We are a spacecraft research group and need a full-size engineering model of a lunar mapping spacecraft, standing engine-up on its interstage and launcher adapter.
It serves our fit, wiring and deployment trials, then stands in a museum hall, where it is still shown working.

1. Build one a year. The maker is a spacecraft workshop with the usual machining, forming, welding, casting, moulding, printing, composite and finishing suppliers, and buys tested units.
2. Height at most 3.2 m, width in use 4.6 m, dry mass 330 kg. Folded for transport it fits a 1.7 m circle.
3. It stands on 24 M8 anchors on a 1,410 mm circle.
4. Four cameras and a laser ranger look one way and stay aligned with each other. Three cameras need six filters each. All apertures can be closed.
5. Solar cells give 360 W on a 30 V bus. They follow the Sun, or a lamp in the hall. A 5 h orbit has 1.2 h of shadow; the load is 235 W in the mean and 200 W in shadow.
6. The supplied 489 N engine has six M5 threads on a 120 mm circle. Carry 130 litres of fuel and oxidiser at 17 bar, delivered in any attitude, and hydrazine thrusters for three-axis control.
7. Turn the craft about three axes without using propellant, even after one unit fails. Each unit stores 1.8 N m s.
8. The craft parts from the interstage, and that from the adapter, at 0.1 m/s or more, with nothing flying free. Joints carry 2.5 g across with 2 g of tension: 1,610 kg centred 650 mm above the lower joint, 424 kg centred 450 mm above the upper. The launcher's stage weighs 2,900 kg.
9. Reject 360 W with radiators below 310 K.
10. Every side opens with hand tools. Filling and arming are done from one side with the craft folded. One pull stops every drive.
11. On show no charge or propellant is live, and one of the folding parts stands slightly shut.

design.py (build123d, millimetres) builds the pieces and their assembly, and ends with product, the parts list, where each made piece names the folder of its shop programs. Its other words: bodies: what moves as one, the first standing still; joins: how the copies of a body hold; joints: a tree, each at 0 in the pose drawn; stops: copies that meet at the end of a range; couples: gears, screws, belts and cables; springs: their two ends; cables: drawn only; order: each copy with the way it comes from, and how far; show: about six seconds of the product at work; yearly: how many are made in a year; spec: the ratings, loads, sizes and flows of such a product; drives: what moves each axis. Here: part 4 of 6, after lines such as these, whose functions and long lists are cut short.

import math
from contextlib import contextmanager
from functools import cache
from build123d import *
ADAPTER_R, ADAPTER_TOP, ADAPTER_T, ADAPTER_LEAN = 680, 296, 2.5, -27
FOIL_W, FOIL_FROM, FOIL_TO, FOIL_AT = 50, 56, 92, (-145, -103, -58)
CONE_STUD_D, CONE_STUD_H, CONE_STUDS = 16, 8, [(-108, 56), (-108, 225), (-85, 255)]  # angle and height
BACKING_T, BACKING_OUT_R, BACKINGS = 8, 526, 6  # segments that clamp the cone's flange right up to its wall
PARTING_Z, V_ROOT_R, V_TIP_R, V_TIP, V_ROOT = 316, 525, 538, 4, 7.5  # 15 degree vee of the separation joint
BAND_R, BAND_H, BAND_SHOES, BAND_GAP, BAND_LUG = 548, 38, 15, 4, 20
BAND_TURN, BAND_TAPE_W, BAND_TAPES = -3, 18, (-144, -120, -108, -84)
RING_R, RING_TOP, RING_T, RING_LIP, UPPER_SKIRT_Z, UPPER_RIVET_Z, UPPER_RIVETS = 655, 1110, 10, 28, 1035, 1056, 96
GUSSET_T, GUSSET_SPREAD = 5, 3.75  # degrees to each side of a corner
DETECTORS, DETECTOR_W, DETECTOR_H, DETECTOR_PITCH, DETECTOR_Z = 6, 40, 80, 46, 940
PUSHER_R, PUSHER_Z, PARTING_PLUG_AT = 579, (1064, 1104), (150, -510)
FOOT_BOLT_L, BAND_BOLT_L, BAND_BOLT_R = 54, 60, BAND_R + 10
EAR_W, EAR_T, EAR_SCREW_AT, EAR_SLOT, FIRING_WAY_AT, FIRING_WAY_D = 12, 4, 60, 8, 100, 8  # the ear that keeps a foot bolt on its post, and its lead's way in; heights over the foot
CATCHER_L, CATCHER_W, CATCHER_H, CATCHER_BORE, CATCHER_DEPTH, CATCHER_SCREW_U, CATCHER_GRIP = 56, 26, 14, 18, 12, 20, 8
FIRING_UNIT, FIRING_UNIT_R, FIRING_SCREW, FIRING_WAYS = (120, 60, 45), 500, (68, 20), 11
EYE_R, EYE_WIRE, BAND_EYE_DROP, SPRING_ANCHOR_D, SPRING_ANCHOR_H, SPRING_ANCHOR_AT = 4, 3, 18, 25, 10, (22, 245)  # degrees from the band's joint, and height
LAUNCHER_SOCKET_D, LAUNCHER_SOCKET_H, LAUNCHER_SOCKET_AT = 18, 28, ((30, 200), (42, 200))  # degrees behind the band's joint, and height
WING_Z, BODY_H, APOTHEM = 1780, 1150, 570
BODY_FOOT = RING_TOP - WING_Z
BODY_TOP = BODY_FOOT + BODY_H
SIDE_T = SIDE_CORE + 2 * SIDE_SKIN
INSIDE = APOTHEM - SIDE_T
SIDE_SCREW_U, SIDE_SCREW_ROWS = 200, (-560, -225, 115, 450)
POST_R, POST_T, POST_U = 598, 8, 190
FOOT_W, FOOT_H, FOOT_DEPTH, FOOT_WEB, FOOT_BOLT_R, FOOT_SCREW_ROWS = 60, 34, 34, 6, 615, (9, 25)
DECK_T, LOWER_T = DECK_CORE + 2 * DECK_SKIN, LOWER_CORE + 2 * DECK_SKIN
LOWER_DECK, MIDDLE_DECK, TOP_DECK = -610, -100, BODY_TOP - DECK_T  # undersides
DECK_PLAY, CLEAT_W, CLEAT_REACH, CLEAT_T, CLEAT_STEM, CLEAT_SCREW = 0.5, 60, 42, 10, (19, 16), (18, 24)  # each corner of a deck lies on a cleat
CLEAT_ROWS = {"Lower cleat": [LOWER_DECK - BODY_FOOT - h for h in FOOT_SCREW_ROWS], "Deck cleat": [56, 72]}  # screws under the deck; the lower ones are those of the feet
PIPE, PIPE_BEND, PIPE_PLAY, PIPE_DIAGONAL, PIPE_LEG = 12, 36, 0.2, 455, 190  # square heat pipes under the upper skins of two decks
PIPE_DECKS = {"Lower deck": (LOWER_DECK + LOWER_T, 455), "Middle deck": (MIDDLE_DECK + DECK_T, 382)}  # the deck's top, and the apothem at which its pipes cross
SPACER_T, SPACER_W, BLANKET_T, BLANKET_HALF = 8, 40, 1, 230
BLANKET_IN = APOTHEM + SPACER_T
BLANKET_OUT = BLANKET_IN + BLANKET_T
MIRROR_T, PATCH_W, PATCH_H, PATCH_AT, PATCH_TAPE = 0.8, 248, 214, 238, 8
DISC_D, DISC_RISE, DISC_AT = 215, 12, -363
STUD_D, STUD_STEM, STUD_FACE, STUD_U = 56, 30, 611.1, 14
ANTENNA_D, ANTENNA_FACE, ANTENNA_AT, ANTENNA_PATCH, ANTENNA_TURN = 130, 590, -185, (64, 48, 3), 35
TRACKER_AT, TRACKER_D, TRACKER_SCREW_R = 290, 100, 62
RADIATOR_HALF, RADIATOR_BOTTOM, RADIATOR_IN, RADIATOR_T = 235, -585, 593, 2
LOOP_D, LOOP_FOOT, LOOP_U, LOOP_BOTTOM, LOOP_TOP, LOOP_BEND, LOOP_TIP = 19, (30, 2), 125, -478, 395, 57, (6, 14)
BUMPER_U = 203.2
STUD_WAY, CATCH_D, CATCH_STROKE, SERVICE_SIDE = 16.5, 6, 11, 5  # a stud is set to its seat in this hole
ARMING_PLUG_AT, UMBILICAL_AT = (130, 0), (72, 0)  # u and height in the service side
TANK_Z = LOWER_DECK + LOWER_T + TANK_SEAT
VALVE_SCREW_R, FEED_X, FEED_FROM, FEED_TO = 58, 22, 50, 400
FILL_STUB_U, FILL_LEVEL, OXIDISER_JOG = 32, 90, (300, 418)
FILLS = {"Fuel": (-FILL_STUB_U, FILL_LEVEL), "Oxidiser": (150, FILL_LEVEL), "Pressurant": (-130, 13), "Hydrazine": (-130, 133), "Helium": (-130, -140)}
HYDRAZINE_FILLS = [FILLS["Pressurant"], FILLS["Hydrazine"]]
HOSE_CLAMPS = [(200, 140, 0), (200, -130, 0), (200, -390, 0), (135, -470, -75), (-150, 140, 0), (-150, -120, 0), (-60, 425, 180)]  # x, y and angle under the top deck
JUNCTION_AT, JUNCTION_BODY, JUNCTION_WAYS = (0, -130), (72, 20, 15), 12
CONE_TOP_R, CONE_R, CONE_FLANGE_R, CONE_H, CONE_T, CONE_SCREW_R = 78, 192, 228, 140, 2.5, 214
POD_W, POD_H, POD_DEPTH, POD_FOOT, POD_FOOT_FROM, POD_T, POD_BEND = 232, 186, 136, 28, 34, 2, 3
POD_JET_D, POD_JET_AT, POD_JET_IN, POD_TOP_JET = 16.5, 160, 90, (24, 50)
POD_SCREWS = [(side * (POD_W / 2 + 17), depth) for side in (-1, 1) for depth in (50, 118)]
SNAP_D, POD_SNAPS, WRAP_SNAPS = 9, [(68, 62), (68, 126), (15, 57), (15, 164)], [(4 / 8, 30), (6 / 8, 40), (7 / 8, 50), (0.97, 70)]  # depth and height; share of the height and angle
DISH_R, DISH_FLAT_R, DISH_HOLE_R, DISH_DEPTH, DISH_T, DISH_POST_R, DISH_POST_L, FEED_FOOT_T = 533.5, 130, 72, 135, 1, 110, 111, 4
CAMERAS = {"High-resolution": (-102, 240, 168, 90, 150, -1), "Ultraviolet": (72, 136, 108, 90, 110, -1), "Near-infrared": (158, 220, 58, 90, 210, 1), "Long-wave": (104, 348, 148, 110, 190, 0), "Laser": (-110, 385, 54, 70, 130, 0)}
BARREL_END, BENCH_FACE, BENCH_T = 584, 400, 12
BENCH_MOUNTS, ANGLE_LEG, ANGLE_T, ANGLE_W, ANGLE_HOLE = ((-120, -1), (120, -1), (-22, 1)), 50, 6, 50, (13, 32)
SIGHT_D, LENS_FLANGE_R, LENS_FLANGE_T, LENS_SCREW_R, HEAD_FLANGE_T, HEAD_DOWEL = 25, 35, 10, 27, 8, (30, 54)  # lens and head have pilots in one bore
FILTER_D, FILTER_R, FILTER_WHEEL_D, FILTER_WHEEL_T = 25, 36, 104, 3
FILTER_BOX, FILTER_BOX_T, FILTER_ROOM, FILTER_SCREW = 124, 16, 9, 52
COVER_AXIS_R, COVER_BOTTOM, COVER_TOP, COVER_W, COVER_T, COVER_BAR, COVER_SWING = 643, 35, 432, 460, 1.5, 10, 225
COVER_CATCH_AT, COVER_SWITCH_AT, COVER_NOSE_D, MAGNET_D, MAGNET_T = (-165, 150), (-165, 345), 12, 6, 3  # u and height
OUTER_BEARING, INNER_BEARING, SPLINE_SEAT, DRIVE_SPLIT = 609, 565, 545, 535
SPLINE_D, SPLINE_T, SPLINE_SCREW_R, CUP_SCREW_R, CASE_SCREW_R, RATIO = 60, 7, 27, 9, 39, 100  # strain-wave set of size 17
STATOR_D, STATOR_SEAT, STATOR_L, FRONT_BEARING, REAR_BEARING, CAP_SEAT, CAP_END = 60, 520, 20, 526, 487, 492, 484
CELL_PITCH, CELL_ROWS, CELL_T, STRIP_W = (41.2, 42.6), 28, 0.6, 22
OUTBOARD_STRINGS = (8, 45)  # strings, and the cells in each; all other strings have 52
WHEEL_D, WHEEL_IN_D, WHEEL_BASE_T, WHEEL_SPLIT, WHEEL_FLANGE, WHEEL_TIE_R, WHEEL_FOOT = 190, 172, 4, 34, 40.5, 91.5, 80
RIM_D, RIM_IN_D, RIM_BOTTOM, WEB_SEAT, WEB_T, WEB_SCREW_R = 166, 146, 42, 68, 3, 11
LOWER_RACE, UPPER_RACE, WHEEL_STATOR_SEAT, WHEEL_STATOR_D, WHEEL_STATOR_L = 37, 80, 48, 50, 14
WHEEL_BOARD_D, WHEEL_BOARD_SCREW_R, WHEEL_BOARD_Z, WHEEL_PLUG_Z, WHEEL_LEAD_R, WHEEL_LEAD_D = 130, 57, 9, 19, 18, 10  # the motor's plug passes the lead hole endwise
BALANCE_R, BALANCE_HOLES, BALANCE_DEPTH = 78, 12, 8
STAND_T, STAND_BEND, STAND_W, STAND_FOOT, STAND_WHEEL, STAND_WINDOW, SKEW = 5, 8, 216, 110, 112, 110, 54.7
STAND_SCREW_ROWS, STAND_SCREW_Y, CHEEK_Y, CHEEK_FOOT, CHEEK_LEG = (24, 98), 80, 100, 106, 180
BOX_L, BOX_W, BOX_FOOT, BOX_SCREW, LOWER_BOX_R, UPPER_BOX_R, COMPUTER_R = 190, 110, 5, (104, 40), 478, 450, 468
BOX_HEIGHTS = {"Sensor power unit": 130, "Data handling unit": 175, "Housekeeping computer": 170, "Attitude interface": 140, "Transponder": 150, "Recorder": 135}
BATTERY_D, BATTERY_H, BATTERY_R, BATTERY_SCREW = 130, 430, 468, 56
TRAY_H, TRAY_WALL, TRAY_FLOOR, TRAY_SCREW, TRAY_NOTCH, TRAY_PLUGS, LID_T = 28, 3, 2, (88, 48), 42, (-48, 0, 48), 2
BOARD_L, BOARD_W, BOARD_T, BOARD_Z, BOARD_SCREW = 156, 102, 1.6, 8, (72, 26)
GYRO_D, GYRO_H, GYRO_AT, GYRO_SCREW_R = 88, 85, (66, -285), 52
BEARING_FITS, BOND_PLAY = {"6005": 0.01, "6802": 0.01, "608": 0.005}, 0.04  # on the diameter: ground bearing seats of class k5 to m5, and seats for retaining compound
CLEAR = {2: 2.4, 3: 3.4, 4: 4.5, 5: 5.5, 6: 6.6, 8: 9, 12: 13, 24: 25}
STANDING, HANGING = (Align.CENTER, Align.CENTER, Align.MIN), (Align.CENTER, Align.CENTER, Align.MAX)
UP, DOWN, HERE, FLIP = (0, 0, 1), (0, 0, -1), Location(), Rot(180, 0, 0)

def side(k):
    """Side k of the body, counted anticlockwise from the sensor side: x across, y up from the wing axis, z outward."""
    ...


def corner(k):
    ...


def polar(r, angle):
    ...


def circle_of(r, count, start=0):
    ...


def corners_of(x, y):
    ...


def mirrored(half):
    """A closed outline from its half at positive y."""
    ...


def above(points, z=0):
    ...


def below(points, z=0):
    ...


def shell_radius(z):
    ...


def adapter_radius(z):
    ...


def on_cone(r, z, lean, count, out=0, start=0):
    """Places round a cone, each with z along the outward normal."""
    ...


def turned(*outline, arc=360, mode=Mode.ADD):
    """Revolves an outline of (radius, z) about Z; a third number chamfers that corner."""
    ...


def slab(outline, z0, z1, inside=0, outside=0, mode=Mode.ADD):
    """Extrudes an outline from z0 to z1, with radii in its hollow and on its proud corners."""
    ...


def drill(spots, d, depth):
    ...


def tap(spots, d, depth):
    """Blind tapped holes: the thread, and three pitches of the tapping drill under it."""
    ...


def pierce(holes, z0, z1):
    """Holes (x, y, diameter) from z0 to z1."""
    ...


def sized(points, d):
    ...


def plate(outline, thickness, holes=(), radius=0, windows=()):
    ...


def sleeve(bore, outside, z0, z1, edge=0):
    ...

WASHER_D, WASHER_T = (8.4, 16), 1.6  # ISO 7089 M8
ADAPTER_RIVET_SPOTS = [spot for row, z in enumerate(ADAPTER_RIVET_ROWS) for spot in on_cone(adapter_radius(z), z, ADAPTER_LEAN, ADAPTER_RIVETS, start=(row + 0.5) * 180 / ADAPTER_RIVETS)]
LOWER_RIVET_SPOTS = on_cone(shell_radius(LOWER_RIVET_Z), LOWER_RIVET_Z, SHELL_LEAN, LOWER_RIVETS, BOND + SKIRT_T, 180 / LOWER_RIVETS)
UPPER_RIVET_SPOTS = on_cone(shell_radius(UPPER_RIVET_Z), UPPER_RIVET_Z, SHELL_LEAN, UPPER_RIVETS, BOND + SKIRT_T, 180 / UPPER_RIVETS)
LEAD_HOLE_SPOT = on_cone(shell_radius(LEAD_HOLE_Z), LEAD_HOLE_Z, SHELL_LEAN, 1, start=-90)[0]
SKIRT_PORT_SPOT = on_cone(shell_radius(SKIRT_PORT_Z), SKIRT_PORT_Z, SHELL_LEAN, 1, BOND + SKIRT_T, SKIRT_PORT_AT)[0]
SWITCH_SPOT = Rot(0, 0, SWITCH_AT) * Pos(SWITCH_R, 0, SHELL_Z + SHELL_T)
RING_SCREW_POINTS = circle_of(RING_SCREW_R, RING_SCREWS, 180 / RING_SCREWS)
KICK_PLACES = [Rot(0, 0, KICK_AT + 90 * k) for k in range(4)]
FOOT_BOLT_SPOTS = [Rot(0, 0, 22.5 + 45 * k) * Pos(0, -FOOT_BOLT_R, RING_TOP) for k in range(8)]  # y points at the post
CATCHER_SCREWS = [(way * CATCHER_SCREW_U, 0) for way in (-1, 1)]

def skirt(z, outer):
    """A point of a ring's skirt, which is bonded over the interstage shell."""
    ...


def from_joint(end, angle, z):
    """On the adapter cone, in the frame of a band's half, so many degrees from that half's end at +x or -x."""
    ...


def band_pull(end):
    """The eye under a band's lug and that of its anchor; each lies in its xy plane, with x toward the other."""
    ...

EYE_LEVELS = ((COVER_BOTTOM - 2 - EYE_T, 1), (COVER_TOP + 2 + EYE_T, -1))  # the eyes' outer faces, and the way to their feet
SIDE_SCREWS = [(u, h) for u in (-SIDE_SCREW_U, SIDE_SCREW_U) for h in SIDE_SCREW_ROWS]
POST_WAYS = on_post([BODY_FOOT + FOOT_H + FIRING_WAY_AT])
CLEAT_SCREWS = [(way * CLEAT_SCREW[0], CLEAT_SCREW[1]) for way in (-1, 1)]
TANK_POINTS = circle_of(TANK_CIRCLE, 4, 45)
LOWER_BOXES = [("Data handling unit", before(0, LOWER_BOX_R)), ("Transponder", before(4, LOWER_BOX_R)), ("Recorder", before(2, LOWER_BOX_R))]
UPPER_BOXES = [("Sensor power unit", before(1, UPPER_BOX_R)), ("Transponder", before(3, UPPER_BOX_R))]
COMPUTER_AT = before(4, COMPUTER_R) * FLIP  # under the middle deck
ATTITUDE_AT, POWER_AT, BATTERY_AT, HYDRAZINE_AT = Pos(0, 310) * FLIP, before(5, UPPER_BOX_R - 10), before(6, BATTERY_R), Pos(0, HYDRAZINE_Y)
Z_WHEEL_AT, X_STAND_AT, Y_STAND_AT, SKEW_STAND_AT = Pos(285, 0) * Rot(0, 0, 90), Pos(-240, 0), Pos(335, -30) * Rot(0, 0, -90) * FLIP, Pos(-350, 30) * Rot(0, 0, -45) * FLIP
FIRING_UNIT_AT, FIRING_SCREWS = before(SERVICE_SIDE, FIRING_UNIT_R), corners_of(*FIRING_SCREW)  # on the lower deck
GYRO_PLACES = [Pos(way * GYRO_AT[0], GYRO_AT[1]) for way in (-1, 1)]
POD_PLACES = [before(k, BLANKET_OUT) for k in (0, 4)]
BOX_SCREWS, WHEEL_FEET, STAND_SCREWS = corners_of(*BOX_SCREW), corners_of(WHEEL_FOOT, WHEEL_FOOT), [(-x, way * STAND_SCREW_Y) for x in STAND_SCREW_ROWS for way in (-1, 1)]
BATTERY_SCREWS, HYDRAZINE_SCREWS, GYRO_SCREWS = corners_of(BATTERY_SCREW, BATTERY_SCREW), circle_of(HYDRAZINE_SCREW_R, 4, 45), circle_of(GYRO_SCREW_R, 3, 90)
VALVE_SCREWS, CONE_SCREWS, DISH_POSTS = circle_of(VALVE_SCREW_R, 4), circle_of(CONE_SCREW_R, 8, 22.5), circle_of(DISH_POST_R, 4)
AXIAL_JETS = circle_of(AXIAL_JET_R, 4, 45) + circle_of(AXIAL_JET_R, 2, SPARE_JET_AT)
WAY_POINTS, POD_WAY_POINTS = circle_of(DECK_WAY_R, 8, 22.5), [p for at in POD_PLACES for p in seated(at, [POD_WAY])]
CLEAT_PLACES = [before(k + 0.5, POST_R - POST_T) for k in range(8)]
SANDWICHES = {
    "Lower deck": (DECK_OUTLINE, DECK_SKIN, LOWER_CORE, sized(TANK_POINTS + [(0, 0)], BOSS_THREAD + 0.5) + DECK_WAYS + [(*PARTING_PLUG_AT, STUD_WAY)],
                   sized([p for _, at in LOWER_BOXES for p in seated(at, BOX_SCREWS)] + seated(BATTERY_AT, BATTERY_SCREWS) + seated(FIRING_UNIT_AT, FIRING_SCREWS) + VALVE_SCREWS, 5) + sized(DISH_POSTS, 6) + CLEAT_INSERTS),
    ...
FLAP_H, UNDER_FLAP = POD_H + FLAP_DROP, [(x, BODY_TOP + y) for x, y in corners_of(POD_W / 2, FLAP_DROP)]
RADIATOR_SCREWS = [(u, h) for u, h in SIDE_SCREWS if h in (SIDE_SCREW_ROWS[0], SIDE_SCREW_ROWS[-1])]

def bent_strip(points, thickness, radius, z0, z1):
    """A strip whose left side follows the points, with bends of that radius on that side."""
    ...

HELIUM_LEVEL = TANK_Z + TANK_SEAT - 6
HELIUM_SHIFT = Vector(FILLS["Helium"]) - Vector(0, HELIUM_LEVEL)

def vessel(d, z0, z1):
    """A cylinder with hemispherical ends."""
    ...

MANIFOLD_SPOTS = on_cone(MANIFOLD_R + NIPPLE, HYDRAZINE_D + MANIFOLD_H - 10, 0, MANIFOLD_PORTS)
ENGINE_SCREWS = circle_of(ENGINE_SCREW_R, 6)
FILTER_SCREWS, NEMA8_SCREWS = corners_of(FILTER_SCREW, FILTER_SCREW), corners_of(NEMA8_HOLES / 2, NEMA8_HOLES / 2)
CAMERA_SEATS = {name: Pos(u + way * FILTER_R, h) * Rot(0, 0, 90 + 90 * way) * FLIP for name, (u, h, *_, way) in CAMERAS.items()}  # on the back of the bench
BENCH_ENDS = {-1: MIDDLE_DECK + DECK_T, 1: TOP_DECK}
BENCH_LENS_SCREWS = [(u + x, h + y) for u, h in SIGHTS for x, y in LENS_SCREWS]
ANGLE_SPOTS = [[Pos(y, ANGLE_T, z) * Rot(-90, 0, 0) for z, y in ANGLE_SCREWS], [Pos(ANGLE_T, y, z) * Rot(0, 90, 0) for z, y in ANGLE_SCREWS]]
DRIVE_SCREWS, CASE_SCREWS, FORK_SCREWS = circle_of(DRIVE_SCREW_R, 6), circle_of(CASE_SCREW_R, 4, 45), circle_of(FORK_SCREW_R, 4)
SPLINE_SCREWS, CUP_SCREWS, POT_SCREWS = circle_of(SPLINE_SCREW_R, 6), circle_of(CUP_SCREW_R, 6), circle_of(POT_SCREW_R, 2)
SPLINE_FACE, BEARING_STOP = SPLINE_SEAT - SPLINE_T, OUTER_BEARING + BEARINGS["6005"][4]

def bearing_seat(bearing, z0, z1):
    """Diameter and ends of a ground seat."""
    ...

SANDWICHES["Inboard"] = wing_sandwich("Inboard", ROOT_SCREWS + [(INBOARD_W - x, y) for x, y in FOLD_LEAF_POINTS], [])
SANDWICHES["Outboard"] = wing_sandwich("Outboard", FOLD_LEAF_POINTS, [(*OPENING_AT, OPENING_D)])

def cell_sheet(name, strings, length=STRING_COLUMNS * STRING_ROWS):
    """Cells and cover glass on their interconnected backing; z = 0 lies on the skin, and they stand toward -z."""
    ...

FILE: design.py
def make_outboard_cells():
    return cell_sheet("Outboard", *OUTBOARD_STRINGS)


def make_amber_strip(length):
    return plate(corners_of(STRIP_W / 2, length / 2), 0.2)


# ---- Reaction wheel

WHEEL_TIES, WEB_SCREWS, WHEEL_BOARD_SCREWS = circle_of(WHEEL_TIE_R, 6), circle_of(WEB_SCREW_R, 4), circle_of(WHEEL_BOARD_SCREW_R, 3, 30)
WHEEL_PLUG_SPOT = Pos(0, WHEEL_D / 2, WHEEL_PLUG_Z) * Rot(-90, 0, 0)


def make_wheel_base():
    return plate(corners_of(WHEEL_D / 2 + 2, WHEEL_D / 2 + 2), WHEEL_BASE_T, sized(WHEEL_FEET, CLEAR[5]) + sized(WHEEL_TIES + WHEEL_BOARD_SCREWS, 3), 16)


def make_wheel_housing():
    """The board's bay lies under its web; its boss carries the stator and the lower bearing."""
    top = WHEEL_STATOR_SEAT + WHEEL_STATOR_L
    with BuildPart() as housing:
        turned((WHEEL_IN_D / 2 - 3, WHEEL_BASE_T), (WHEEL_D / 2, WHEEL_BASE_T, 0.5), (WHEEL_D / 2, WHEEL_SPLIT, 0.5), (WHEEL_IN_D / 2 - 0.03, WHEEL_SPLIT), (WHEEL_IN_D / 2 - 0.03, LOWER_RACE, 0.5), (29, LOWER_RACE), (29, top, 0.5), (WHEEL_STATOR_D / 2, top, 0.5),
               (WHEEL_STATOR_D / 2, WHEEL_STATOR_SEAT), (23.4, WHEEL_STATOR_SEAT), (23.4, LOWER_RACE + 7), (11, LOWER_RACE + 7, 0.5), (11, LOWER_RACE), (9, LOWER_RACE), (9, LOWER_RACE - 5), (WHEEL_IN_D / 2 - 3, LOWER_RACE - 5))
        pierce(sized(WHEEL_TIES, CLEAR[3]), WHEEL_BASE_T, WHEEL_SPLIT)
        pierce([(0, -WHEEL_LEAD_R, WHEEL_LEAD_D)], LOWER_RACE - 5, LOWER_RACE + 7)
        drill([WHEEL_PLUG_SPOT], 12, 14)
    return housing.part


def make_wheel_cover():
    r, stop = WHEEL_IN_D / 2, UPPER_RACE + 7.5
    with BuildPart() as cover:
        turned((r, WHEEL_SPLIT, 0.5), (WHEEL_D / 2, WHEEL_SPLIT, 0.5), (WHEEL_D / 2, WHEEL_FLANGE, 0.5), (r + 2, WHEEL_FLANGE), (r + 2, 75.5), (20, UPPER_RACE + 3), (16, stop + 5), (0, stop + 5),
               (0, stop + 2), (9, stop + 2), (9, stop), (11, stop), (11, UPPER_RACE, 0.5), (20, UPPER_RACE), (r, 73))
        pierce(sized(WHEEL_TIES, CLEAR[3]), WHEEL_SPLIT, WHEEL_FLANGE)
    return cover.part


def make_preload_washer():
    return sleeve(17.8, 21.6, 0, 0.5)

def make_flywheel():
    """The rotor is balanced by set screws in the rim, as many as it needs; they are left out"""
    top = WEB_SEAT + WEB_T
    with BuildPart() as wheel:
        turned((RIM_IN_D / 2, RIM_BOTTOM, 0.5), (RIM_D / 2, RIM_BOTTOM, 0.5), (RIM_D / 2, top, 1), (6, top), (6, WEB_SEAT, 0.3), (RIM_IN_D / 2, WEB_SEAT))
        pierce(sized(WEB_SCREWS, CLEAR[3]), WEB_SEAT, top)
        tap(above(circle_of(BALANCE_R, BALANCE_HOLES), top), 4, BALANCE_DEPTH)
    return wheel.part


WHEEL_SEATS = [bearing_seat("608", LOWER_RACE - 0.5, LOWER_RACE + 7), bearing_seat("608", UPPER_RACE, UPPER_RACE + 7)]


def make_wheel_shaft():
    (d, foot, lower), (_, upper, tip) = WHEEL_SEATS
    magnets = (12 - BOND_PLAY) / 2
    with BuildPart() as shaft:
        turned((0, foot), (d / 2, foot, 0.4), (d / 2, lower), (magnets, lower, 0.3), (magnets, WEB_SEAT - 5), (15, WEB_SEAT - 5, 0.3), (15, WEB_SEAT, 0.3), (5.99, WEB_SEAT), (5.99, upper, 0.3), (d / 2, upper), (d / 2, tip, 0.4), (0, tip))
        pierce(sized(WEB_SCREWS, 3), WEB_SEAT - 5, WEB_SEAT)
    return shaft.part


def make_wheel_stator():
    return sleeve(30, WHEEL_STATOR_D - 0.04, WHEEL_STATOR_SEAT, WHEEL_STATOR_SEAT + WHEEL_STATOR_L, 0.5)


def make_wheel_rotor():
    return sleeve(12, 29, WHEEL_STATOR_SEAT + 1, WHEEL_STATOR_SEAT + WHEEL_STATOR_L - 1, 0.3)


def make_wheel_board():
    with BuildPart() as board:
        Cylinder(WHEEL_BOARD_D / 2, BOARD_T, align=STANDING)
        pierce(sized(WHEEL_BOARD_SCREWS, 3.2), 0, BOARD_T)
    return board.part


def make_board_spacer():
    return sleeve(3.2, 6, WHEEL_BASE_T, WHEEL_BOARD_Z)


def make_wheel_socket():
    with BuildPart() as socket:
        turned((0, -13), (6, -13, 0.5), (6, 0), (9, 0), (9, 3), (7, 3), (7, 14), (0, 14))
    return socket.part


def stand_face(angle):
    """The wheel's place on a stand whose foot points to -x, and whose bend begins at x = 0."""
    return Pos(0, 0, STAND_T + STAND_BEND) * Rot(0, -angle, 0) * Pos(STAND_WHEEL, 0, -STAND_BEND)


def wheel_stand(angle):
    knee = STAND_BEND * math.tan(math.radians(angle / 2))
    x, z = polar(knee + STAND_WHEEL + WHEEL_D / 2, angle)
    strip = bent_strip([(-STAND_FOOT, STAND_T), (knee, STAND_T), (knee + x, STAND_T + z)], STAND_T, STAND_BEND, -STAND_W / 2, STAND_W / 2)
    with BuildPart() as stand:
        add(Plane.XZ * strip)
        drill(above(STAND_SCREWS, STAND_T), CLEAR[5], STAND_T)
        drill([stand_face(angle) * spot for spot in above(WHEEL_FEET)], 5, STAND_T)
        drill([stand_face(angle)], STAND_WINDOW, STAND_T)
    return stand.part


def make_upright_stand():
    return wheel_stand(90)


def make_skew_stand():
    return wheel_stand(SKEW)


def cheek(angle):
    """Welded between the foot and the leg of a stand, on each side of the wheel; x as on the stand, y up."""
    on_leg = [(stand_face(angle) * Pos(along_leg - STAND_WHEEL, 0, off)).position for along_leg, off in ((4, 0), (CHEEK_LEG, 0), (CHEEK_LEG, 10))]
    return plate([(-CHEEK_FOOT, STAND_T), (-4, STAND_T), *[(p.X, p.Z) for p in on_leg], (-CHEEK_FOOT, STAND_T + 10)], STAND_T)


def make_upright_cheek():
    return cheek(90)


def make_skew_cheek():
    return cheek(SKEW)


# ---- Electronics

BOX_PLUGS = (-60, -20, 20, 60)


def make_box(name):
    """A ribbed case on a foot plate, with D-shell sockets on its lid."""
    height = BOX_HEIGHTS[name]
    with BuildPart() as box:
        slab(corners_of(BOX_SCREW[0] + 9, BOX_W / 2), 0, BOX_FOOT, outside=5)
        slab(corners_of(BOX_L / 2, BOX_W / 2 - 3), BOX_FOOT, height, outside=3)
        with GridLocations(34, 1, 6, 1):
            Box(4, BOX_W, height, align=STANDING)
        with Locations(*[(x, 0, height) for x in BOX_PLUGS]):
            Box(14, 54, 10, align=STANDING)
        pierce(sized(BOX_SCREWS, CLEAR[5]), 0, BOX_FOOT)
    return box.part


def make_battery():
    """One domed pressure vessel in its heat-conducting sleeve."""
    with BuildPart() as battery:
        vessel(BATTERY_D, 6, BATTERY_H - 30)
        slab(corners_of(BATTERY_SCREW + 10, BATTERY_SCREW + 10), 0, 5, outside=10)
        turned((0, 5), (BATTERY_D / 2 + 3, 5), (BATTERY_D / 2 + 3, 260, 2), (0, 260))
        turned((0, BATTERY_H - 40), (14, BATTERY_H - 40), (14, BATTERY_H - 20, 1), (0, BATTERY_H - 20))
        pierce(sized(BATTERY_SCREWS, CLEAR[5]), 0, 5)
        drill([Pos(0, 0, BATTERY_H - 20)], 8, 12)
    return battery.part


def make_battery_fuse():
    """Screws into the battery's plus terminal."""
    with BuildPart() as fuse:
        turned((0, -10), (4, -10, 0.8), (4, 0), (11, 0), (11, 26, 1), (0, 26))
    return fuse.part


def make_turn_on_plug():
    """In its socket, on the rear side that no stowed panel covers; pulled out, it parts both the battery and the wings from the bus."""
    with BuildPart() as plug:
        turned((0, -SIDE_T - 14), (8, -SIDE_T - 14, 0.6), (8, 0), (12, 0), (12, 4), (9, 4), (9, 9), (11, 9), (11, 24, 1), (0, 24))
    return plug.part


def make_arming_plug():
    """The turn-on plug's shell with another key. It goes in last before launch; without it the wing releases and the firing unit have no supply."""
    return make_turn_on_plug()


def make_umbilical_socket():
    """The input for external power, which runs the craft and charges its battery on the ground. The ground's plug leaves by its lanyard,
    and a shutter closes over the contacts; the shutter is left out"""
    with BuildPart() as unit:
        turned((0, -SIDE_T - 14), (8, -SIDE_T - 14, 0.6), (8, 0), (12, 0), (12, 4), (9, 4), (9, 18, 0.5), (7, 18, 0.5), (7, 10), (0, 10))
    return unit.part


def make_firing_unit():
    """Fires the bolts of all eight feet at once, each bridge wire from a capacitor of its own; until it is armed it keeps them shorted."""
    length, width, height = FIRING_UNIT
    with BuildPart() as unit:
        slab(corners_of(FIRING_SCREW[0] + 9, width / 2), 0, BOX_FOOT, outside=5)
        slab(corners_of(length / 2, width / 2), BOX_FOOT, height, outside=3)
        with Locations((0, -width / 4, height)):
            Box(length - 10, 14, 10, align=STANDING)
        pierce(sized(FIRING_SCREWS, CLEAR[5]), 0, BOX_FOOT)
    return unit.part


def make_gyro():
    with BuildPart() as gyro:
        turned((0, 0), (GYRO_SCREW_R + 6, 0), (GYRO_SCREW_R + 6, 5), (GYRO_D / 2, 5), (GYRO_D / 2, GYRO_H, 4), (0, GYRO_H))
        with Locations((0, 0, GYRO_H)):
            Box(32, 13, 8, align=STANDING)
        pierce(sized(GYRO_SCREWS, CLEAR[4]), 0, 5)
    return gyro.part


def make_tray():
    """One slice of the power unit; the board's sockets look through notches in its long walls."""
    x, y = BOX_L / 2 - TRAY_WALL, BOX_W / 2 - TRAY_WALL
    quarter = [(x, TRAY_SCREW[1] - 7), (TRAY_SCREW[0] - 7, TRAY_SCREW[1] - 7), (TRAY_SCREW[0] - 7, y)]
    with BuildPart() as tray:
        slab(corners_of(BOX_L / 2, BOX_W / 2), 0, TRAY_H, outside=5)
        slab(mirrored(quarter + [(-a, b) for a, b in quarter[::-1]]), TRAY_FLOOR, TRAY_H, 4, 5.5, Mode.SUBTRACT)
        with Locations(*above(corners_of(*BOARD_SCREW), TRAY_FLOOR)):
            Cylinder(4, BOARD_Z - TRAY_FLOOR, align=STANDING)
        with Locations(*[(u, way * BOX_W / 2, BOARD_Z) for u in TRAY_PLUGS for way in (-1, 1)]):
            Box(TRAY_NOTCH, 2 * TRAY_WALL, TRAY_H, align=STANDING, mode=Mode.SUBTRACT)
        pierce(sized(corners_of(*TRAY_SCREW), CLEAR[4]) + sized(corners_of(*BOARD_SCREW), 3), 0, TRAY_H)
    return tray.part


def make_tray_lid():
    return plate(corners_of(BOX_L / 2, BOX_W / 2), LID_T, sized(corners_of(*TRAY_SCREW), CLEAR[4]), 5)


def make_power_board():
    return plate(corners_of(BOARD_L / 2, BOARD_W / 2), BOARD_T, sized(corners_of(*BOARD_SCREW), 3.2))


def make_pointing_board():
    return plate(corners_of(BOARD_L / 2, BOARD_W / 2), BOARD_T, sized(corners_of(*BOARD_SCREW), 3.2))


# ---- Assembly: each copy's place, its body, what it is joined to, and its step

places, bodies, joins, benches = {}, {"frame": []}, [], [[]]


def toward(frame, way):
    return [round(v, 5) for v in (frame * Pos(way)).position - frame.position]


def point(frame, *at):
    return [round(v, 3) for v in (frame * Pos(at)).position]


def put(piece, spots, way=UP, travel=80, body="frame", join=None, together=False):
    """Enters a copy at each spot, which comes from that way in its own frame; gives the last one's name."""
    steps, last_way = benches[-1], None
    for spot in spots if isinstance(spots, list) else [spots]:
        places.setdefault(piece, []).append(spot)
        name = f"{piece}-{len(places[piece])}"
        bodies.setdefault(body, []).append(name)
        if join:
            joins.extend([name, other, join[0]] for other in join[1:])
        if together or toward(spot, way) == last_way:
            steps[-1]["put"].append(name)
        else:
            last_way = toward(spot, way)
            steps.append({"put": [name], "from": last_way, "travel": travel})
    return name


@contextmanager
def aside(title, frame=HERE, way=UP, travel=200):
    """What is put inside is built as a group, which then comes from that way."""
    benches.append([])
    yield
    steps = benches.pop()
    benches[-1] += [{"group": title, "steps": steps}, {"put": ["@" + title], "from": toward(frame, way), "travel": travel}]


def screws(size, frame, spots, body="frame"):
    put(size, [frame * spot for spot in spots], travel=int(size.rpartition("x")[2]) + 6, body=body)


def comes_by(frame, *moves):
    """Gives what was put last a way of several moves, from its place outward."""
    benches[-1][-1] = {"put": benches[-1][-1]["put"], "path": [toward(frame, move) for move in moves]}


def sliding_unit(name, case, pin, spot, on, stroke, way=UP, travel=80, join=None, drawn=0, **more):
    """A bought unit whose pin slides along -z of the spot, and is drawn so far along its stroke."""
    pair = [put(case, spot, way, travel, on, join), put(pin, spot * Pos(0, 0, -drawn), body=name, together=True)]
    ends = [round(0 - drawn, 2), round(stroke - drawn, 2)]
    joints.append({"name": name, "type": "slide", "on": on, "moves": name, "at": point(spot, 0, 0, 0), "axis": toward(spot, DOWN), "range": ends, "holds_by": pair, **more})
    stops.extend({"joint": name, "at": end, "between": pair} for end in ends)
    return pair[1], ends[1]


def bearing(name, spot, way, body, travel=100, shaft=None, seat=None):
    outer = put(name + ", outer ring", spot, way, travel, join=seat)
    return outer, put(name + ", inner ring", spot, body=body, join=shaft, together=True)


def sandwich(name, frame, body="frame"):
    """Two skins bonded on a core, with its heat pipes if it has any; gives the lower skin, the core and the upper skin."""
    _, skin_t, core_t, _, _ = SANDWICHES[name]
    core, top = put(name + " core", frame * Pos(0, 0, skin_t), body=body), frame * Pos(0, 0, skin_t + core_t)
    lower = put(name + " skin", frame, DOWN, body=body, join=("glue", core))
    pipes = [put(name + " heat pipe", top * Rot(0, 0, turn), join=("glue", core)) for turn in (0, 180) if name in PIPE_DECKS]
    return lower, core, put(name + " skin", top, body=body, join=("glue", core, *pipes))


def level(height):
    return Pos(0, 0, WING_Z + height)


def fit_cleats(deck):
    for k, at in enumerate(CLEAT_PLACES):
        put("Deck cleat", level(deck) * at, (0, 1, 0), 20)
        screws("Cap screw M6x20", corner(k), above([(0, deck - h) for h in CLEAT_ROWS["Deck cleat"]], POST_R))


def deck_screws(deck):
    """Each comes in through the open side next to it, and then from below."""
    for at in CLEAT_PLACES:
        for x, y in CLEAT_SCREWS:
            way = math.copysign(1, x)
            wall, name = at * Rot(0, 0, way * 22.5), put("Cap screw M5x20", level(deck) * at * Pos(x, y, -CLEAT_T) * FLIP)
            benches[-1][-1] = {"put": [name], "path": [toward(wall, move) for move in ((0, 0, -26), (way * 40, 0, 0), (0, -80, 0))]}


def box(name, frame):
    put(name, frame, travel=200)
    screws("Cap screw M5x20", frame, above(BOX_SCREWS, BOX_FOOT))


def build_interstage():
    foot_ring = put("Foot ring", HERE)
    cone = put("Adapter cone", HERE, travel=120, join=("glue", foot_ring))
    put("Rivet 4x6.6", ADAPTER_RIVET_SPOTS, travel=15)
    put("Foil patch", [Rot(0, 0, angle) for angle in FOIL_AT], (1, 0, 0), 20, join=("glue", cone))
    put("Cone stud", [on_cone(adapter_radius(z), z, ADAPTER_LEAN, 1, start=angle)[0] for angle, z in CONE_STUDS], travel=20, join=("glue", cone))
    put("Adapter ring", HERE)
    backing = ADAPTER_TOP - ADAPTER_T - BACKING_T
    put("Backing segment", [Pos(0, 0, backing) * Rot(0, 0, 360 * k / BACKINGS) for k in range(BACKINGS)], DOWN, 40)
    screws("Cap screw M6x25", HERE, below(RING_SCREW_POINTS, backing))
    with aside("interstage", travel=100):
        ring = put("Upper ring", HERE)
        root = skirt(RING_TOP - RING_T, 1)[0]
        put("Gusset", [Rot(0, 0, 22.5 + 45 * k + way * GUSSET_SPREAD) * Pos(root, GUSSET_T / 2, RING_TOP - RING_T) * Rot(90, 0, 0) for k in range(8) for way in (-1, 1)], (0, -1, 0), join=("weld", ring))
        shell = put("Interstage shell", HERE, travel=820, join=("glue", ring))
        put("Lower ring", HERE, DOWN, join=("glue", shell))
        put("Rivet 4x5.8", UPPER_RIVET_SPOTS + LOWER_RIVET_SPOTS, travel=15)
        put("Skirt plug", SKIRT_PORT_SPOT, travel=15, join=("glue", ring))
        put("Lead grommet", LEAD_HOLE_SPOT, travel=10)
        put("Cell string", Rot(0, 0, -90), (1, 0, 0), join=("glue", shell))
        step = math.degrees(DETECTOR_PITCH / shell_radius(DETECTOR_Z + DETECTOR_H / 2))
        put("Particle detector", [Rot(0, 0, -90 + (k - (DETECTORS - 1) / 2) * step) for k in range(DETECTORS)], (1, 0, 0), join=("glue", shell))
        put("Detector box", Rot(0, 0, -90), (-1, 0, 0), join=("glue", shell))
        put("String converter", Rot(0, 0, -90), (-1, 0, 0), join=("glue", shell))
        put("Separation switch", SWITCH_SPOT, travel=30, join=("glue", shell))
        put("Pusher", [Rot(0, 0, 22.5 + 90 * k) for k in range(4)], (-1, 0, 0), 40, join=("glue", shell))
        put("Adapter pusher", KICK_PLACES, travel=80, join=("glue", shell))
    # The shoes have a dry film of molybdenum disulphide, and the bolts are tightened to 15 kN. Either bolt, fired, slackens the band; its springs then draw it off and keep it with the adapter
    band = Pos(0, 0, PARTING_Z) * Rot(0, 0, BAND_TURN)
    halves = [put("Clamp band", band * Rot(0, 0, turn), (0, 1, 0), 600) for turn in (0, 180)]
    joins.extend([half, ring, "clamp"] for half in halves for ring in ("Adapter ring-1", "Lower ring-1"))
    put("Band tape", [band * Rot(0, 0, angle) for angle in BAND_TAPES], (1, 0, 0), 20, join=("glue", halves[1]))
    for way in (-1, 1):
        lug = band * Pos(way * BAND_BOLT_R, 0) * Rot(-90, 0, 0)
        put("Band separation bolt", lug * Pos(0, 0, BAND_GAP / 2 + BAND_LUG))
        put("Lock nut M8", lug * Pos(0, 0, -BAND_GAP / 2 - BAND_LUG) * FLIP * Rot(0, 0, 30), travel=20)
        put("Launcher socket", band * from_joint(-1, *LAUNCHER_SOCKET_AT[way > 0]), travel=20, join=("glue", cone))
    for half in places["Clamp band"]:
        for end in (-1, 1):
            (near, far), base = band_pull(end), from_joint(end, *SPRING_ANCHOR_AT).position
            anchor = put("Spring anchor", half * Location(Plane(base, x_dir=far.z_dir.cross(far.origin - base), z_dir=far.origin - base)), travel=20, join=("glue", cone))
            hooked = half * Location(Plane(near.origin, x_dir=near.z_dir - far.z_dir, z_dir=near.x_dir))
            spring = put("Band spring", hooked, join=("linked", halves[places["Clamp band"].index(half)], anchor))
            benches[-1][-1] = {"put": [spring], "in_place": "opened"}


def build_lower_bay():
    under, over, middle = level(LOWER_DECK), level(LOWER_DECK + LOWER_T), level(TANK_Z)
    with aside("lower bay", travel=600):
        skin_name = sandwich("Lower deck", under)[2]
        put("Long grommet", [over * spot for spot in above(WAY_POINTS)], join=("glue", skin_name))
        put("Lower cleat", [under * at for at in CLEAT_PLACES], DOWN)
        deck_screws(LOWER_DECK)
        put("Parting plug", under * Pos(PARTING_PLUG_AT) * FLIP)
        put("Thin nut M16", over * Pos(PARTING_PLUG_AT), travel=30)
        for k, (x, y) in enumerate(TANK_POINTS):
            upright = middle * Pos(x, y) * Rot(0, 0, 45 + 90 * k)
            with aside(f"tank {k + 1}", travel=520):
                girth = put("Girth ring", upright)
                put("Tank diaphragm", upright * FLIP, DOWN, 240, join=("weld", girth))
                halves = {}
                for boss, frame in (("Gas boss", upright * FLIP), ("Tank boss", upright)):
                    half = put("Tank half", frame, travel=220, join=("weld", girth))
                    put(boss, frame, join=("weld", half))
                    halves[half] = frame
                for half, frame in halves.items():
                    put("Tank heater", frame, travel=240, join=("glue", half))
        bottle = put("Helium bottle", middle, travel=520)
        put("Thin nut M20", [under * spot for spot in below(TANK_POINTS + [(0, 0)])])
        # Every tube is joined by orbital butt welds, tube end to tube end
        regulator = put("Helium regulator", under * FLIP, join=("weld", bottle))
        screws("Cap screw M5x20", under * FLIP, above(VALVE_SCREWS, 5))
        for k in range(4):
            put("Tank line", middle * Pos(0, 0, DECK_T - LOWER_T) * Rot(0, 0, 45 + 90 * k) * FLIP, join=("weld", regulator, f"Gas boss-{k + 1}"))
        put("Battery", over * BATTERY_AT, travel=500)
        screws("Cap screw M5x20", over * BATTERY_AT, above(BATTERY_SCREWS, 5))
        put("Battery fuse", over * BATTERY_AT * Pos(0, 0, BATTERY_H - 20))
        for name, at in LOWER_BOXES:
            put(name, over * at, (0, -1, 0), 200)
            screws("Cap screw M5x20", over * at, above(BOX_SCREWS, BOX_FOOT))
        put("Firing unit", over * FIRING_UNIT_AT, (0, -1, 0), 200)
        screws("Cap screw M5x20", over * FIRING_UNIT_AT, above(FIRING_SCREWS, BOX_FOOT))
        comes_by(over * FIRING_UNIT_AT, (0, 0, 26), (0, -200, 0))
        put("Dish post", [under * spot for spot in above(DISH_POSTS, -DISH_POST_L)], DOWN)
        dish = under * Pos(0, 0, -DISH_POST_L - FEED_FOOT_T - DISH_T) * FLIP
        put("Dish feed", dish)
        put("Dish", dish, travel=520)
        screws("Cap screw M6x16", dish, above(DISH_POSTS))
        for k in range(8):
            put("Post", corner(k) * Pos(0, 0, POST_R) * Rot(-90, 0, 0), (0, -1, 0))
            put("Foot", corner(k) * Pos(0, BODY_FOOT, POST_R))
            screws("Cap screw M6x30", corner(k), above([(0, BODY_FOOT + h) for h in FOOT_SCREW_ROWS], POST_R + FOOT_WEB))
    # Only these bolts hold the body on the interstage; each is tightened to 15 kN. On display, all separation bolts have inert cartridges
    for k, spot in enumerate(FOOT_BOLT_SPOTS):
        seat, flange = spot * Pos(0, 0, FOOT_H), spot * Pos(0, 0, -RING_T) * FLIP
        put("Foot separation bolt", seat, travel=FOOT_BOLT_L + 6)
        screws("Cap screw M5x12", seat, [Pos(0, FOOT_BOLT_R - POST_R - EAR_T, EAR_SCREW_AT) * Rot(90, 0, 0)])
        put("Washer M8", flange, travel=30)
        put("Nut M8", flange * Pos(0, 0, WASHER_T), travel=30)
        put("Bolt catcher", flange, travel=30)
        screws("Cap screw M4x16", flange, above(CATCHER_SCREWS, CATCHER_GRIP))
        comes_by(spot, (0, 0, -40), (0, -150, 0))
        put("Post grommet", places["Post"][k] * POST_WAYS[0], travel=15, join=("glue", f"Post-{k + 1}"))


def build_wheel(name, frame):
    body = name + " rotor"
    with aside(name, frame, travel=110):
        put("Wheel base", frame)
        put("Board spacer", [frame * spot for spot in above(WHEEL_BOARD_SCREWS)])
        put("Wheel board", frame * Pos(0, 0, WHEEL_BOARD_Z))
        screws("Cap screw M3x10", frame, above(WHEEL_BOARD_SCREWS, WHEEL_BOARD_Z + BOARD_T))
        # Both leads are plugged to the board while the housing is still held over it
        with aside(name + " housing", frame, travel=80):
            housing = put("Wheel housing", frame)
            put("Wheel socket", frame * WHEEL_PLUG_SPOT)
            stator = put("Wheel stator", frame, join=("glue", housing))
        with aside(body, frame, travel=80):
            shaft = put("Wheel shaft", frame, body=body)
            rotor = put("Wheel magnets", frame, DOWN, body=body, join=("glue", shaft))
            put("Flywheel", frame, body=body)
            screws("Cap screw M3x8", frame, above(WEB_SCREWS, WEB_SEAT + WEB_T), body)
            for z, way in ((LOWER_RACE, DOWN), (UPPER_RACE, UP)):
                bearing("Wheel bearing", frame * Pos(0, 0, z), way, body, shaft=("press", shaft))
        put("Preload washer", frame * Pos(0, 0, UPPER_RACE + 7))
        put("Wheel cover", frame)
        screws("Cap screw M3x40", frame, above(WHEEL_TIES, WHEEL_FLANGE))
    joints.append({"name": name, "type": "hinge", "on": "frame", "moves": body, "at": point(frame, 0, 0, WEB_SEAT), "axis": toward(frame, UP)})
    drives.append({"joint": name, "by": [stator, rotor], "rated": 0.03, "peak": 0.05, "speed": 15600, "brake": False})


def build_stand(name, kind, angle, frame):
    with aside(name + " stand", frame, travel=260):
        stand = put(kind + " stand", frame)
        put(kind + " cheek", [frame * Pos(0, y) * Rot(90, 0, 0) for y in (-CHEEK_Y, CHEEK_Y + STAND_T)], (0, 1, 0), join=("weld", stand))
    screws("Cap screw M5x20", frame, above(STAND_SCREWS, STAND_T))
    build_wheel(name, frame * stand_face(angle) * Rot(0, 0, -90))
    screws("Cap screw M5x10", frame * stand_face(angle), above(WHEEL_FEET, WHEEL_BASE_T))


def bench_angle(u, end):
    """x along the deck away from the bench, y along the bench."""
    return side(0) * Pos(u, BENCH_ENDS[end], BENCH_FACE) * Location(Plane((0, 0, 0), x_dir=UP, z_dir=(end, 0, 0)))


def build_cameras(deck_skin):
    bench = side(0) * Pos(0, 0, BENCH_FACE - BENCH_T)
    with aside("optical bench", travel=620):
        plate_name = put("Optical bench", bench)
        for u, end in BENCH_MOUNTS:
            put("Bench angle", bench_angle(u, end), (1, 0, 0))
            screws("Cap screw M5x16", bench_angle(u, end), ANGLE_SPOTS[1])
        for name, (u, h, *_) in CAMERAS.items():
            put(name + " lens", bench * Pos(u, h, BENCH_T), travel=20)
        screws("Sunk screw M4x20", bench, below(BENCH_LENS_SCREWS))
        pipe = put("Bench heat pipe", bench * Pos(0, 0, -PIPE / 2), DOWN, 20, join=("glue", plate_name))
        for name, (*_, way) in CAMERAS.items():
            frame, body, lift = bench * CAMERA_SEATS[name], name.lower() + " filter wheel", FILTER_BOX_T * abs(way)
            if way:
                with aside(body, frame, travel=60):
                    put("Filter housing", frame)
                    motor = put("Filter motor", frame * Pos(0, 0, FILTER_BOX_T))
                    shaft = put("Filter motor shaft", frame * Pos(0, 0, FILTER_BOX_T), body=body, together=True)
                    screws("Cap screw M2x10", frame, below(NEMA8_SCREWS, FILTER_ROOM))
                    wheel = put("Filter wheel", frame * Pos(0, 0, 2.5), DOWN, body=body, join=("glue", shaft))
                    put("Filter", [frame * spot for spot in above(circle_of(FILTER_R, 6), 2.5)], DOWN, body=body, join=("glue", wheel))
                joints.append({"name": body, "type": "hinge", "on": "frame", "moves": body, "at": point(frame, 0, 0, 4), "axis": toward(frame, UP)})
                drives.append({"joint": body, "by": [motor, shaft], "rated": 0.015, "peak": 0.02, "speed": 300, "brake": False})
            put(name + " head", frame * Pos(FILTER_R * abs(way), 0, lift), travel=60)
            screws("Cap screw M4x35" if way else "Cap screw M4x16", frame, above(FILTER_SCREWS, lift + HEAD_FLANGE_T))
            put("Dowel 4x32" if way else "Dowel 4x16", frame * Pos(*HEAD_DOWEL, -8), travel=40, join=("press", plate_name))
    joins.append([pipe, deck_skin, "glue"])
    for u, end in BENCH_MOUNTS[:2]:
        screws("Cap screw M5x20", bench_angle(u, end), ANGLE_SPOTS[0])

def build_upper_bay():
    over = level(MIDDLE_DECK + DECK_T)
    put("Helium line", side(SERVICE_SIDE) * Location(Plane((0, HELIUM_LEVEL, 0), x_dir=UP, z_dir=Vector(UP).cross(HELIUM_SHIFT))), (0, HELIUM_SHIFT.Y / HELIUM_SHIFT.length, HELIUM_SHIFT.X / HELIUM_SHIFT.length), join=("weld", "Helium bottle-1"))
    fit_cleats(MIDDLE_DECK)
    with aside("middle deck", travel=640):
        skin_name = sandwich("Middle deck", level(MIDDLE_DECK))[2]
        put("Deck grommet", [over * spot for spot in above(WAY_POINTS)], join=("glue", skin_name))
        box("Housekeeping computer", level(MIDDLE_DECK) * COMPUTER_AT)
    deck_screws(MIDDLE_DECK)
    valves = put("Latch valves", over)
    screws("Cap screw M5x20", over, above(VALVE_SCREWS, 5))
    for k in range(4):
        put("Tank line", level(TANK_Z) * Rot(0, 0, 45 + 90 * k), join=("weld", valves, f"Tank boss-{k + 1}"))
    with aside("hydrazine tank", travel=620):
        tank = put("Hydrazine tank", over * HYDRAZINE_AT)
        put("Transition joint", [over * HYDRAZINE_AT * spot for spot in MANIFOLD_SPOTS], travel=40, join=("weld", tank))
    screws("Cap screw M5x20", over * HYDRAZINE_AT, above(HYDRAZINE_SCREWS, 5))
    build_wheel("z wheel", over * Z_WHEEL_AT)
    screws("Cap screw M5x20", over * Z_WHEEL_AT, above(WHEEL_FEET, WHEEL_BASE_T))
    build_stand("x wheel", "Upright", 90, over * X_STAND_AT)
    for at in GYRO_PLACES:
        put("Inertial unit", over * at, travel=120)
        screws("Cap screw M4x16", over * at, above(GYRO_SCREWS, 5))
    for name, at in UPPER_BOXES:
        box(name, over * at)
    for k, board in enumerate(("Power board", "Pointing board", "Pointing board")):
        tray = over * POWER_AT * Pos(0, 0, k * TRAY_H)
        put("Tray", tray)
        put(board, tray * Pos(0, 0, BOARD_Z))
        screws("Cap screw M3x8", tray, above(corners_of(*BOARD_SCREW), BOARD_Z + BOARD_T))
    put("Tray lid", tray * Pos(0, 0, TRAY_H))
    screws("Cap screw M4x100", tray, above(corners_of(*TRAY_SCREW), TRAY_H + LID_T))
    put("Heater junction", over * Pos(JUNCTION_AT), join=("glue", skin_name))
    build_cameras(skin_name)


def build_top():
    under, over = level(TOP_DECK), level(BODY_TOP)
    fit_cleats(TOP_DECK)
    with aside("top deck", travel=320):
        lower_skin, core, top_skin = sandwich("Top deck", under)
        put("Pod grommet", [over * spot for spot in above(POD_WAY_POINTS)], join=("glue", top_skin))
        box("Attitude interface", under * ATTITUDE_AT)
        build_stand("y wheel", "Upright", 90, under * Y_STAND_AT)
        build_stand("skew wheel", "Skew", SKEW, under * SKEW_STAND_AT)
        put("Hose clamp", [under * Pos(x, y) * Rot(0, 0, angle) * FLIP for x, y, angle in HOSE_CLAMPS], travel=30, join=("glue", lower_skin))
    deck_screws(TOP_DECK)
    screws("Cap screw M5x20", bench_angle(*BENCH_MOUNTS[2]), ANGLE_SPOTS[0])
    with aside("engine", travel=120):
        put("Thrust cone", over)
        engine = put("Main engine", over * Pos(0, 0, CONE_H), travel=260)
        screws("Cap screw M5x12", over, below(ENGINE_SCREWS, CONE_H - CONE_T))
    screws("Cap screw M5x16", over, above(CONE_SCREWS, CONE_T))
    for turn in (180, 0):
        line = put("Feed line", level(0) * Rot(0, 0, turn) * Pos(FEED_X, 0), join=("weld", "Latch valves-1", engine))
        benches[-1][-1] = {"put": [line], "path": [[0, -70, 0], [720, 0, 0]]}
    put("Axial thruster", [over * spot for spot in above(AXIAL_JETS)], travel=100)
    for k, at in enumerate(POD_PLACES):
        with aside(f"pod {k + 1}", travel=60):
            pod = put("Thruster pod", over * at)
            put("Snap", [over * at * Pos(way * POD_W / 2, *where) * Rot(0, way * 90, 0) for way in (-1, 1) for where in POD_SNAPS], travel=10, join=("glue", pod))
            for piece, spot in [("Roll thruster", Pos(way * POD_W / 2, POD_JET_IN, POD_JET_AT) * Rot(0, way * 90, 0)) for way in (-1, 1)] + [("Canted thruster", Pos(*POD_TOP_JET, POD_H) * Rot(0, 0, 25))]:
                put(piece, over * at * spot)
                put("Thin nut M16", over * at * spot * Pos(0, 0, -POD_T) * FLIP, travel=56)
        screws("Cap screw M5x16", over * at, above(POD_SCREWS, POD_T))
        put("Pod curtain", over * at * Pos(0, POD_DEPTH + BLANKET_T, POD_H / 2) * Rot(90, 0, 0), DOWN, 30, join=("glue", f"Thruster pod-{k + 1}"))
    return core, top_skin


def build_fill_lines():
    """All five valves stand on a side that no stowed panel covers; its panel then slides over them."""
    frame = side(SERVICE_SIDE)
    lines = [put(piece, frame * Pos(way * FILL_STUB_U, 0) * Rot(0, -90, 0), (1, 0, 0), 600, join=("weld", "Latch valves-1")) for piece, way in (("Fill line", -1), ("Oxidiser line", 1))]
    lines += [put("Hydrazine line", frame * spot, travel=240, join=("weld", "Hydrazine tank-1")) for spot in above(HYDRAZINE_FILLS)]
    for line, (fluid, at) in zip(lines + ["Helium line-1"], FILLS.items()):
        put(fluid + " fill valve", frame * Pos(*at, INSIDE), join=("weld", line))


WET_LINES = {"Tank line": (5, 6, 7, 8), "Feed line": (1, 2), "Fill line": (1,), "Oxidiser line": (1,), "Hydrazine line": (2,)}  # the other copies hold gas


def wind_heaters():
    for piece, wet in WET_LINES.items():
        for copy in wet:
            name = put(piece + " heater", places[piece][copy - 1], join=("glue", f"{piece}-{copy}"))
            benches[-1][-1] = {"put": [name], "in_place": "wound"}


def build_drive(hand, frame):
    """Builds one wing drive, without the root fork."""
    root, rotor_body = hand + " root", hand + " rotor"
    with aside(hand + " drive", frame, DOWN, 120):
        housing = put("Drive housing", frame)
        races = [bearing("Output bearing", frame * Pos(0, 0, OUTER_BEARING), DOWN, root)[1]]
        put("Outer spacer", frame, DOWN, 100)
        put("Inner spacer", frame, DOWN, 100, root)
        races.append(bearing("Output bearing", frame * Pos(0, 0, INNER_BEARING), DOWN, root)[1])
        put("Bearing retainer", frame, DOWN)
        shaft = put("Output shaft", frame, body=root, join=("press", *races))
        guard = put("Cable guard", frame, DOWN, 130, root, ("glue", shaft))
        flexspline = put("Flexspline", frame, DOWN, 120, root)
        screws("Cap screw M3x10", frame, below(CUP_SCREWS, INNER_BEARING - 4), root)
        put("Circular spline", frame, DOWN, 100)
        screws("Cap screw M3x12", frame, below(SPLINE_SCREWS, SPLINE_FACE))
        with aside(hand + " motor", frame, DOWN, 100):
            case = put("Motor housing", frame)
            race = bearing("Rotor bearing", frame * Pos(0, 0, FRONT_BEARING), DOWN, rotor_body)[1]
            stator = put("Drive stator", frame, DOWN, join=("glue", case))
            with aside(rotor_body, frame, DOWN, 80):
                spindle = put("Rotor shaft", frame, body=rotor_body, join=("press", race))
                magnets = put("Drive rotor", frame, DOWN, body=rotor_body, join=("glue", spindle))
                bearing("Rotor bearing", frame * Pos(0, 0, REAR_BEARING), DOWN, rotor_body, shaft=("press", spindle))
            generator = put("Wave generator", frame, body=rotor_body, join=("glue", spindle))
        put("Rotor washer", frame, DOWN)
        put("Motor cap", frame, DOWN)
        screws("Cap screw M4x60", frame, below(CASE_SCREWS, CAP_END))
        put("Potentiometer", frame, DOWN)
        put("Potentiometer hub", frame, body=root, join=("glue", guard), together=True)
        screws("Cap screw M3x8", frame, below(POT_SCREWS, CAP_END - 2))
    screws("Cap screw M4x16", frame, below(DRIVE_SCREWS, INSIDE - 6))
    axis = {"type": "hinge", "on": "frame", "at": point(frame, 0, 0, OUTER_BEARING), "axis": toward(frame, UP)}
    joints.extend([{"name": hand + " drive", "moves": root, "range": [-180, 180], **axis}, {"name": rotor_body, "moves": rotor_body, **axis}])
    couples.append({"follows": rotor_body, "drive": hand + " drive", "ratio": -RATIO, "between": [generator, flexspline], "unit": True})
    drives.append({"joint": hand + " drive", "by": [stator, magnets], "rated": 8, "peak": 12, "speed": 1.5, "brake": False})


# Each side: its panel, its blanket, and where its hold-down stud stands
SIDES = [("Sensor", "Sensor", 0), ("Slant", "Right", None), ("Drive", "Drive", None), ("Tracker", "Tracker", STUD_U), ("Rear", "Rear", 0), ("Service", "Service", None), ("Drive", "Drive", None), ("Slant", "Left", STUD_U)]
WINGS = {"right": 2, "left": 6}
studs, bumpers, PULLED, CAUGHT, LOCKED = {}, {}, {}, {}, {}  # the last three: latches drawn back, catch pins out, and drives locked


def build_side(k, panel, cover, stud):
    frame, hand = side(k), {v: key for key, v in WINGS.items()}.get(k)
    at = lambda apothem, u=0, h=0: frame * Pos(u, h, apothem)
    with aside(f"side {k}", frame, travel=160):
        inner_skin, _, outer_skin = sandwich(panel + " panel", at(INSIDE))
        if stud is not None:
            CAUGHT[f"catch {k}"] = sliding_unit(f"catch {k}", "Hold-down release", "Catch pin", at(INSIDE, stud) * FLIP, "frame", CATCH_STROKE)[1]
            put("Release cage", at(INSIDE, stud) * FLIP, join=("glue", inner_skin))
        if panel == "Sensor":
            CAUGHT["cover catch"] = sliding_unit("cover catch", "Cover release", "Cover catch pin", at(INSIDE, *COVER_CATCH_AT) * FLIP, "frame", CATCH_STROKE)[1]
            put("Thin nut M16", at(APOTHEM, *COVER_CATCH_AT), travel=30)
            put("Cover switch", at(INSIDE, *COVER_SWITCH_AT), DOWN, 30)
            put("Nut M8", at(INSIDE, *COVER_SWITCH_AT) * FLIP, travel=30)  # locks the switch where it is set
        put("Blanket spacer", [at(APOTHEM, way * SIDE_SCREW_U) for way in (-1, 1)], join=("glue", outer_skin))
        if hand:
            build_drive(hand, frame)
        if k == SERVICE_SIDE:
            for plug, where in (("Turn-on plug", (STUD_U, 0)), ("Umbilical socket", UMBILICAL_AT), ("Arming plug", ARMING_PLUG_AT)):
                put(plug, at(APOTHEM, *where))
                put("Thin nut M16", at(INSIDE, *where) * FLIP, travel=30)
        if panel in ("Tracker", "Service"):
            put("Star tracker", at(INSIDE, 0, TRACKER_AT), DOWN)
            screws("Cap screw M4x16", at(INSIDE, 0, TRACKER_AT), below(circle_of(TRACKER_SCREW_R, 4, 45), -5))
    screws("Button screw M5x20", frame, above([p for p in SIDE_SCREWS if not (hand and p in RADIATOR_SCREWS)], APOTHEM))
    if k == SERVICE_SIDE:
        put("Thin nut M16", [at(APOTHEM, *fill) for fill in FILLS.values()], travel=40)
        for fluid, fill in FILLS.items():
            put(fluid + " fill cap", at(INSIDE, *fill), travel=20)
    sheet = put(cover + " blanket", at(BLANKET_IN), join=("glue", f"Blanket spacer-{2 * k + 1}", f"Blanket spacer-{2 * k + 2}"))
    if stud is not None:
        studs[k] = put("Hold-down stud", at(APOTHEM, stud))
    if stud == 0:
        disc = put("Antenna disc", at(APOTHEM, 0, ANTENNA_AT))
        for piece in ("Antenna patch", "Antenna tape"):
            put(piece, at(ANTENNA_FACE, 0, ANTENNA_AT) * Rot(0, 0, ANTENNA_TURN), join=("glue", disc))
        put("Pod flap", at(BLANKET_OUT, 0, BODY_TOP + POD_H - FLAP_H / 2), join=("glue", sheet, f"Thruster pod-{k // 4 + 1}"))
    if cover == "Sensor":
        put("Aperture plate", at(BLANKET_OUT), join=("glue", sheet))
        put("Aperture tape", at(BLANKET_OUT), join=("glue", sheet))
    if cover == "Left":
        put("Radiator patch", at(BLANKET_OUT, 0, PATCH_AT), join=("glue", sheet))
        put("Patch tape", at(BLANKET_OUT, 0, PATCH_AT), join=("glue", sheet))
        put("Round boss", at(BLANKET_OUT, 0, DISC_AT), join=("glue", sheet))
    return sheet


def build_radiator(hand, frame):
    put("Radiator spacer", [frame * spot for spot in above(RADIATOR_SCREWS, APOTHEM)])
    with aside(hand + " radiator", frame, travel=80):
        radiator = put("Radiator", frame * Pos(0, 0, RADIATOR_IN))
        put("Radiator loop", frame * Pos(0, 0, RADIATOR_IN + RADIATOR_T + LOOP_D / 2), travel=40, join=("glue", radiator))
        put("Nose plate", frame * Pos(0, 0, RADIATOR_IN + RADIATOR_T), travel=40, join=("glue", radiator))
    # Heat pipes are bedded in a filled silicone, which a wire cuts again
    joins.extend([radiator, f"{deck} heat pipe-{copy}", "glue"] for deck in PIPE_DECKS for copy in (1, 2))
    screws("Button screw M5x45", frame, above(RADIATOR_SCREWS, RADIATOR_IN + RADIATOR_T))
    bumpers[hand] = put("Bumper", frame * Pos(BUMPER_U, 0, RADIATOR_IN + RADIATOR_T) * FLIP, DOWN, join=("glue", radiator))


COVER_AXIS = corner(0) * Pos(0, 0, COVER_AXIS_R) * Rot(-90, 0, 0) * Rot(0, 0, -90)
EYE_PLACES = [COVER_AXIS * Pos(0, 0, height) * Rot(90 - 90 * way, 0, 0) for height, way in EYE_LEVELS]
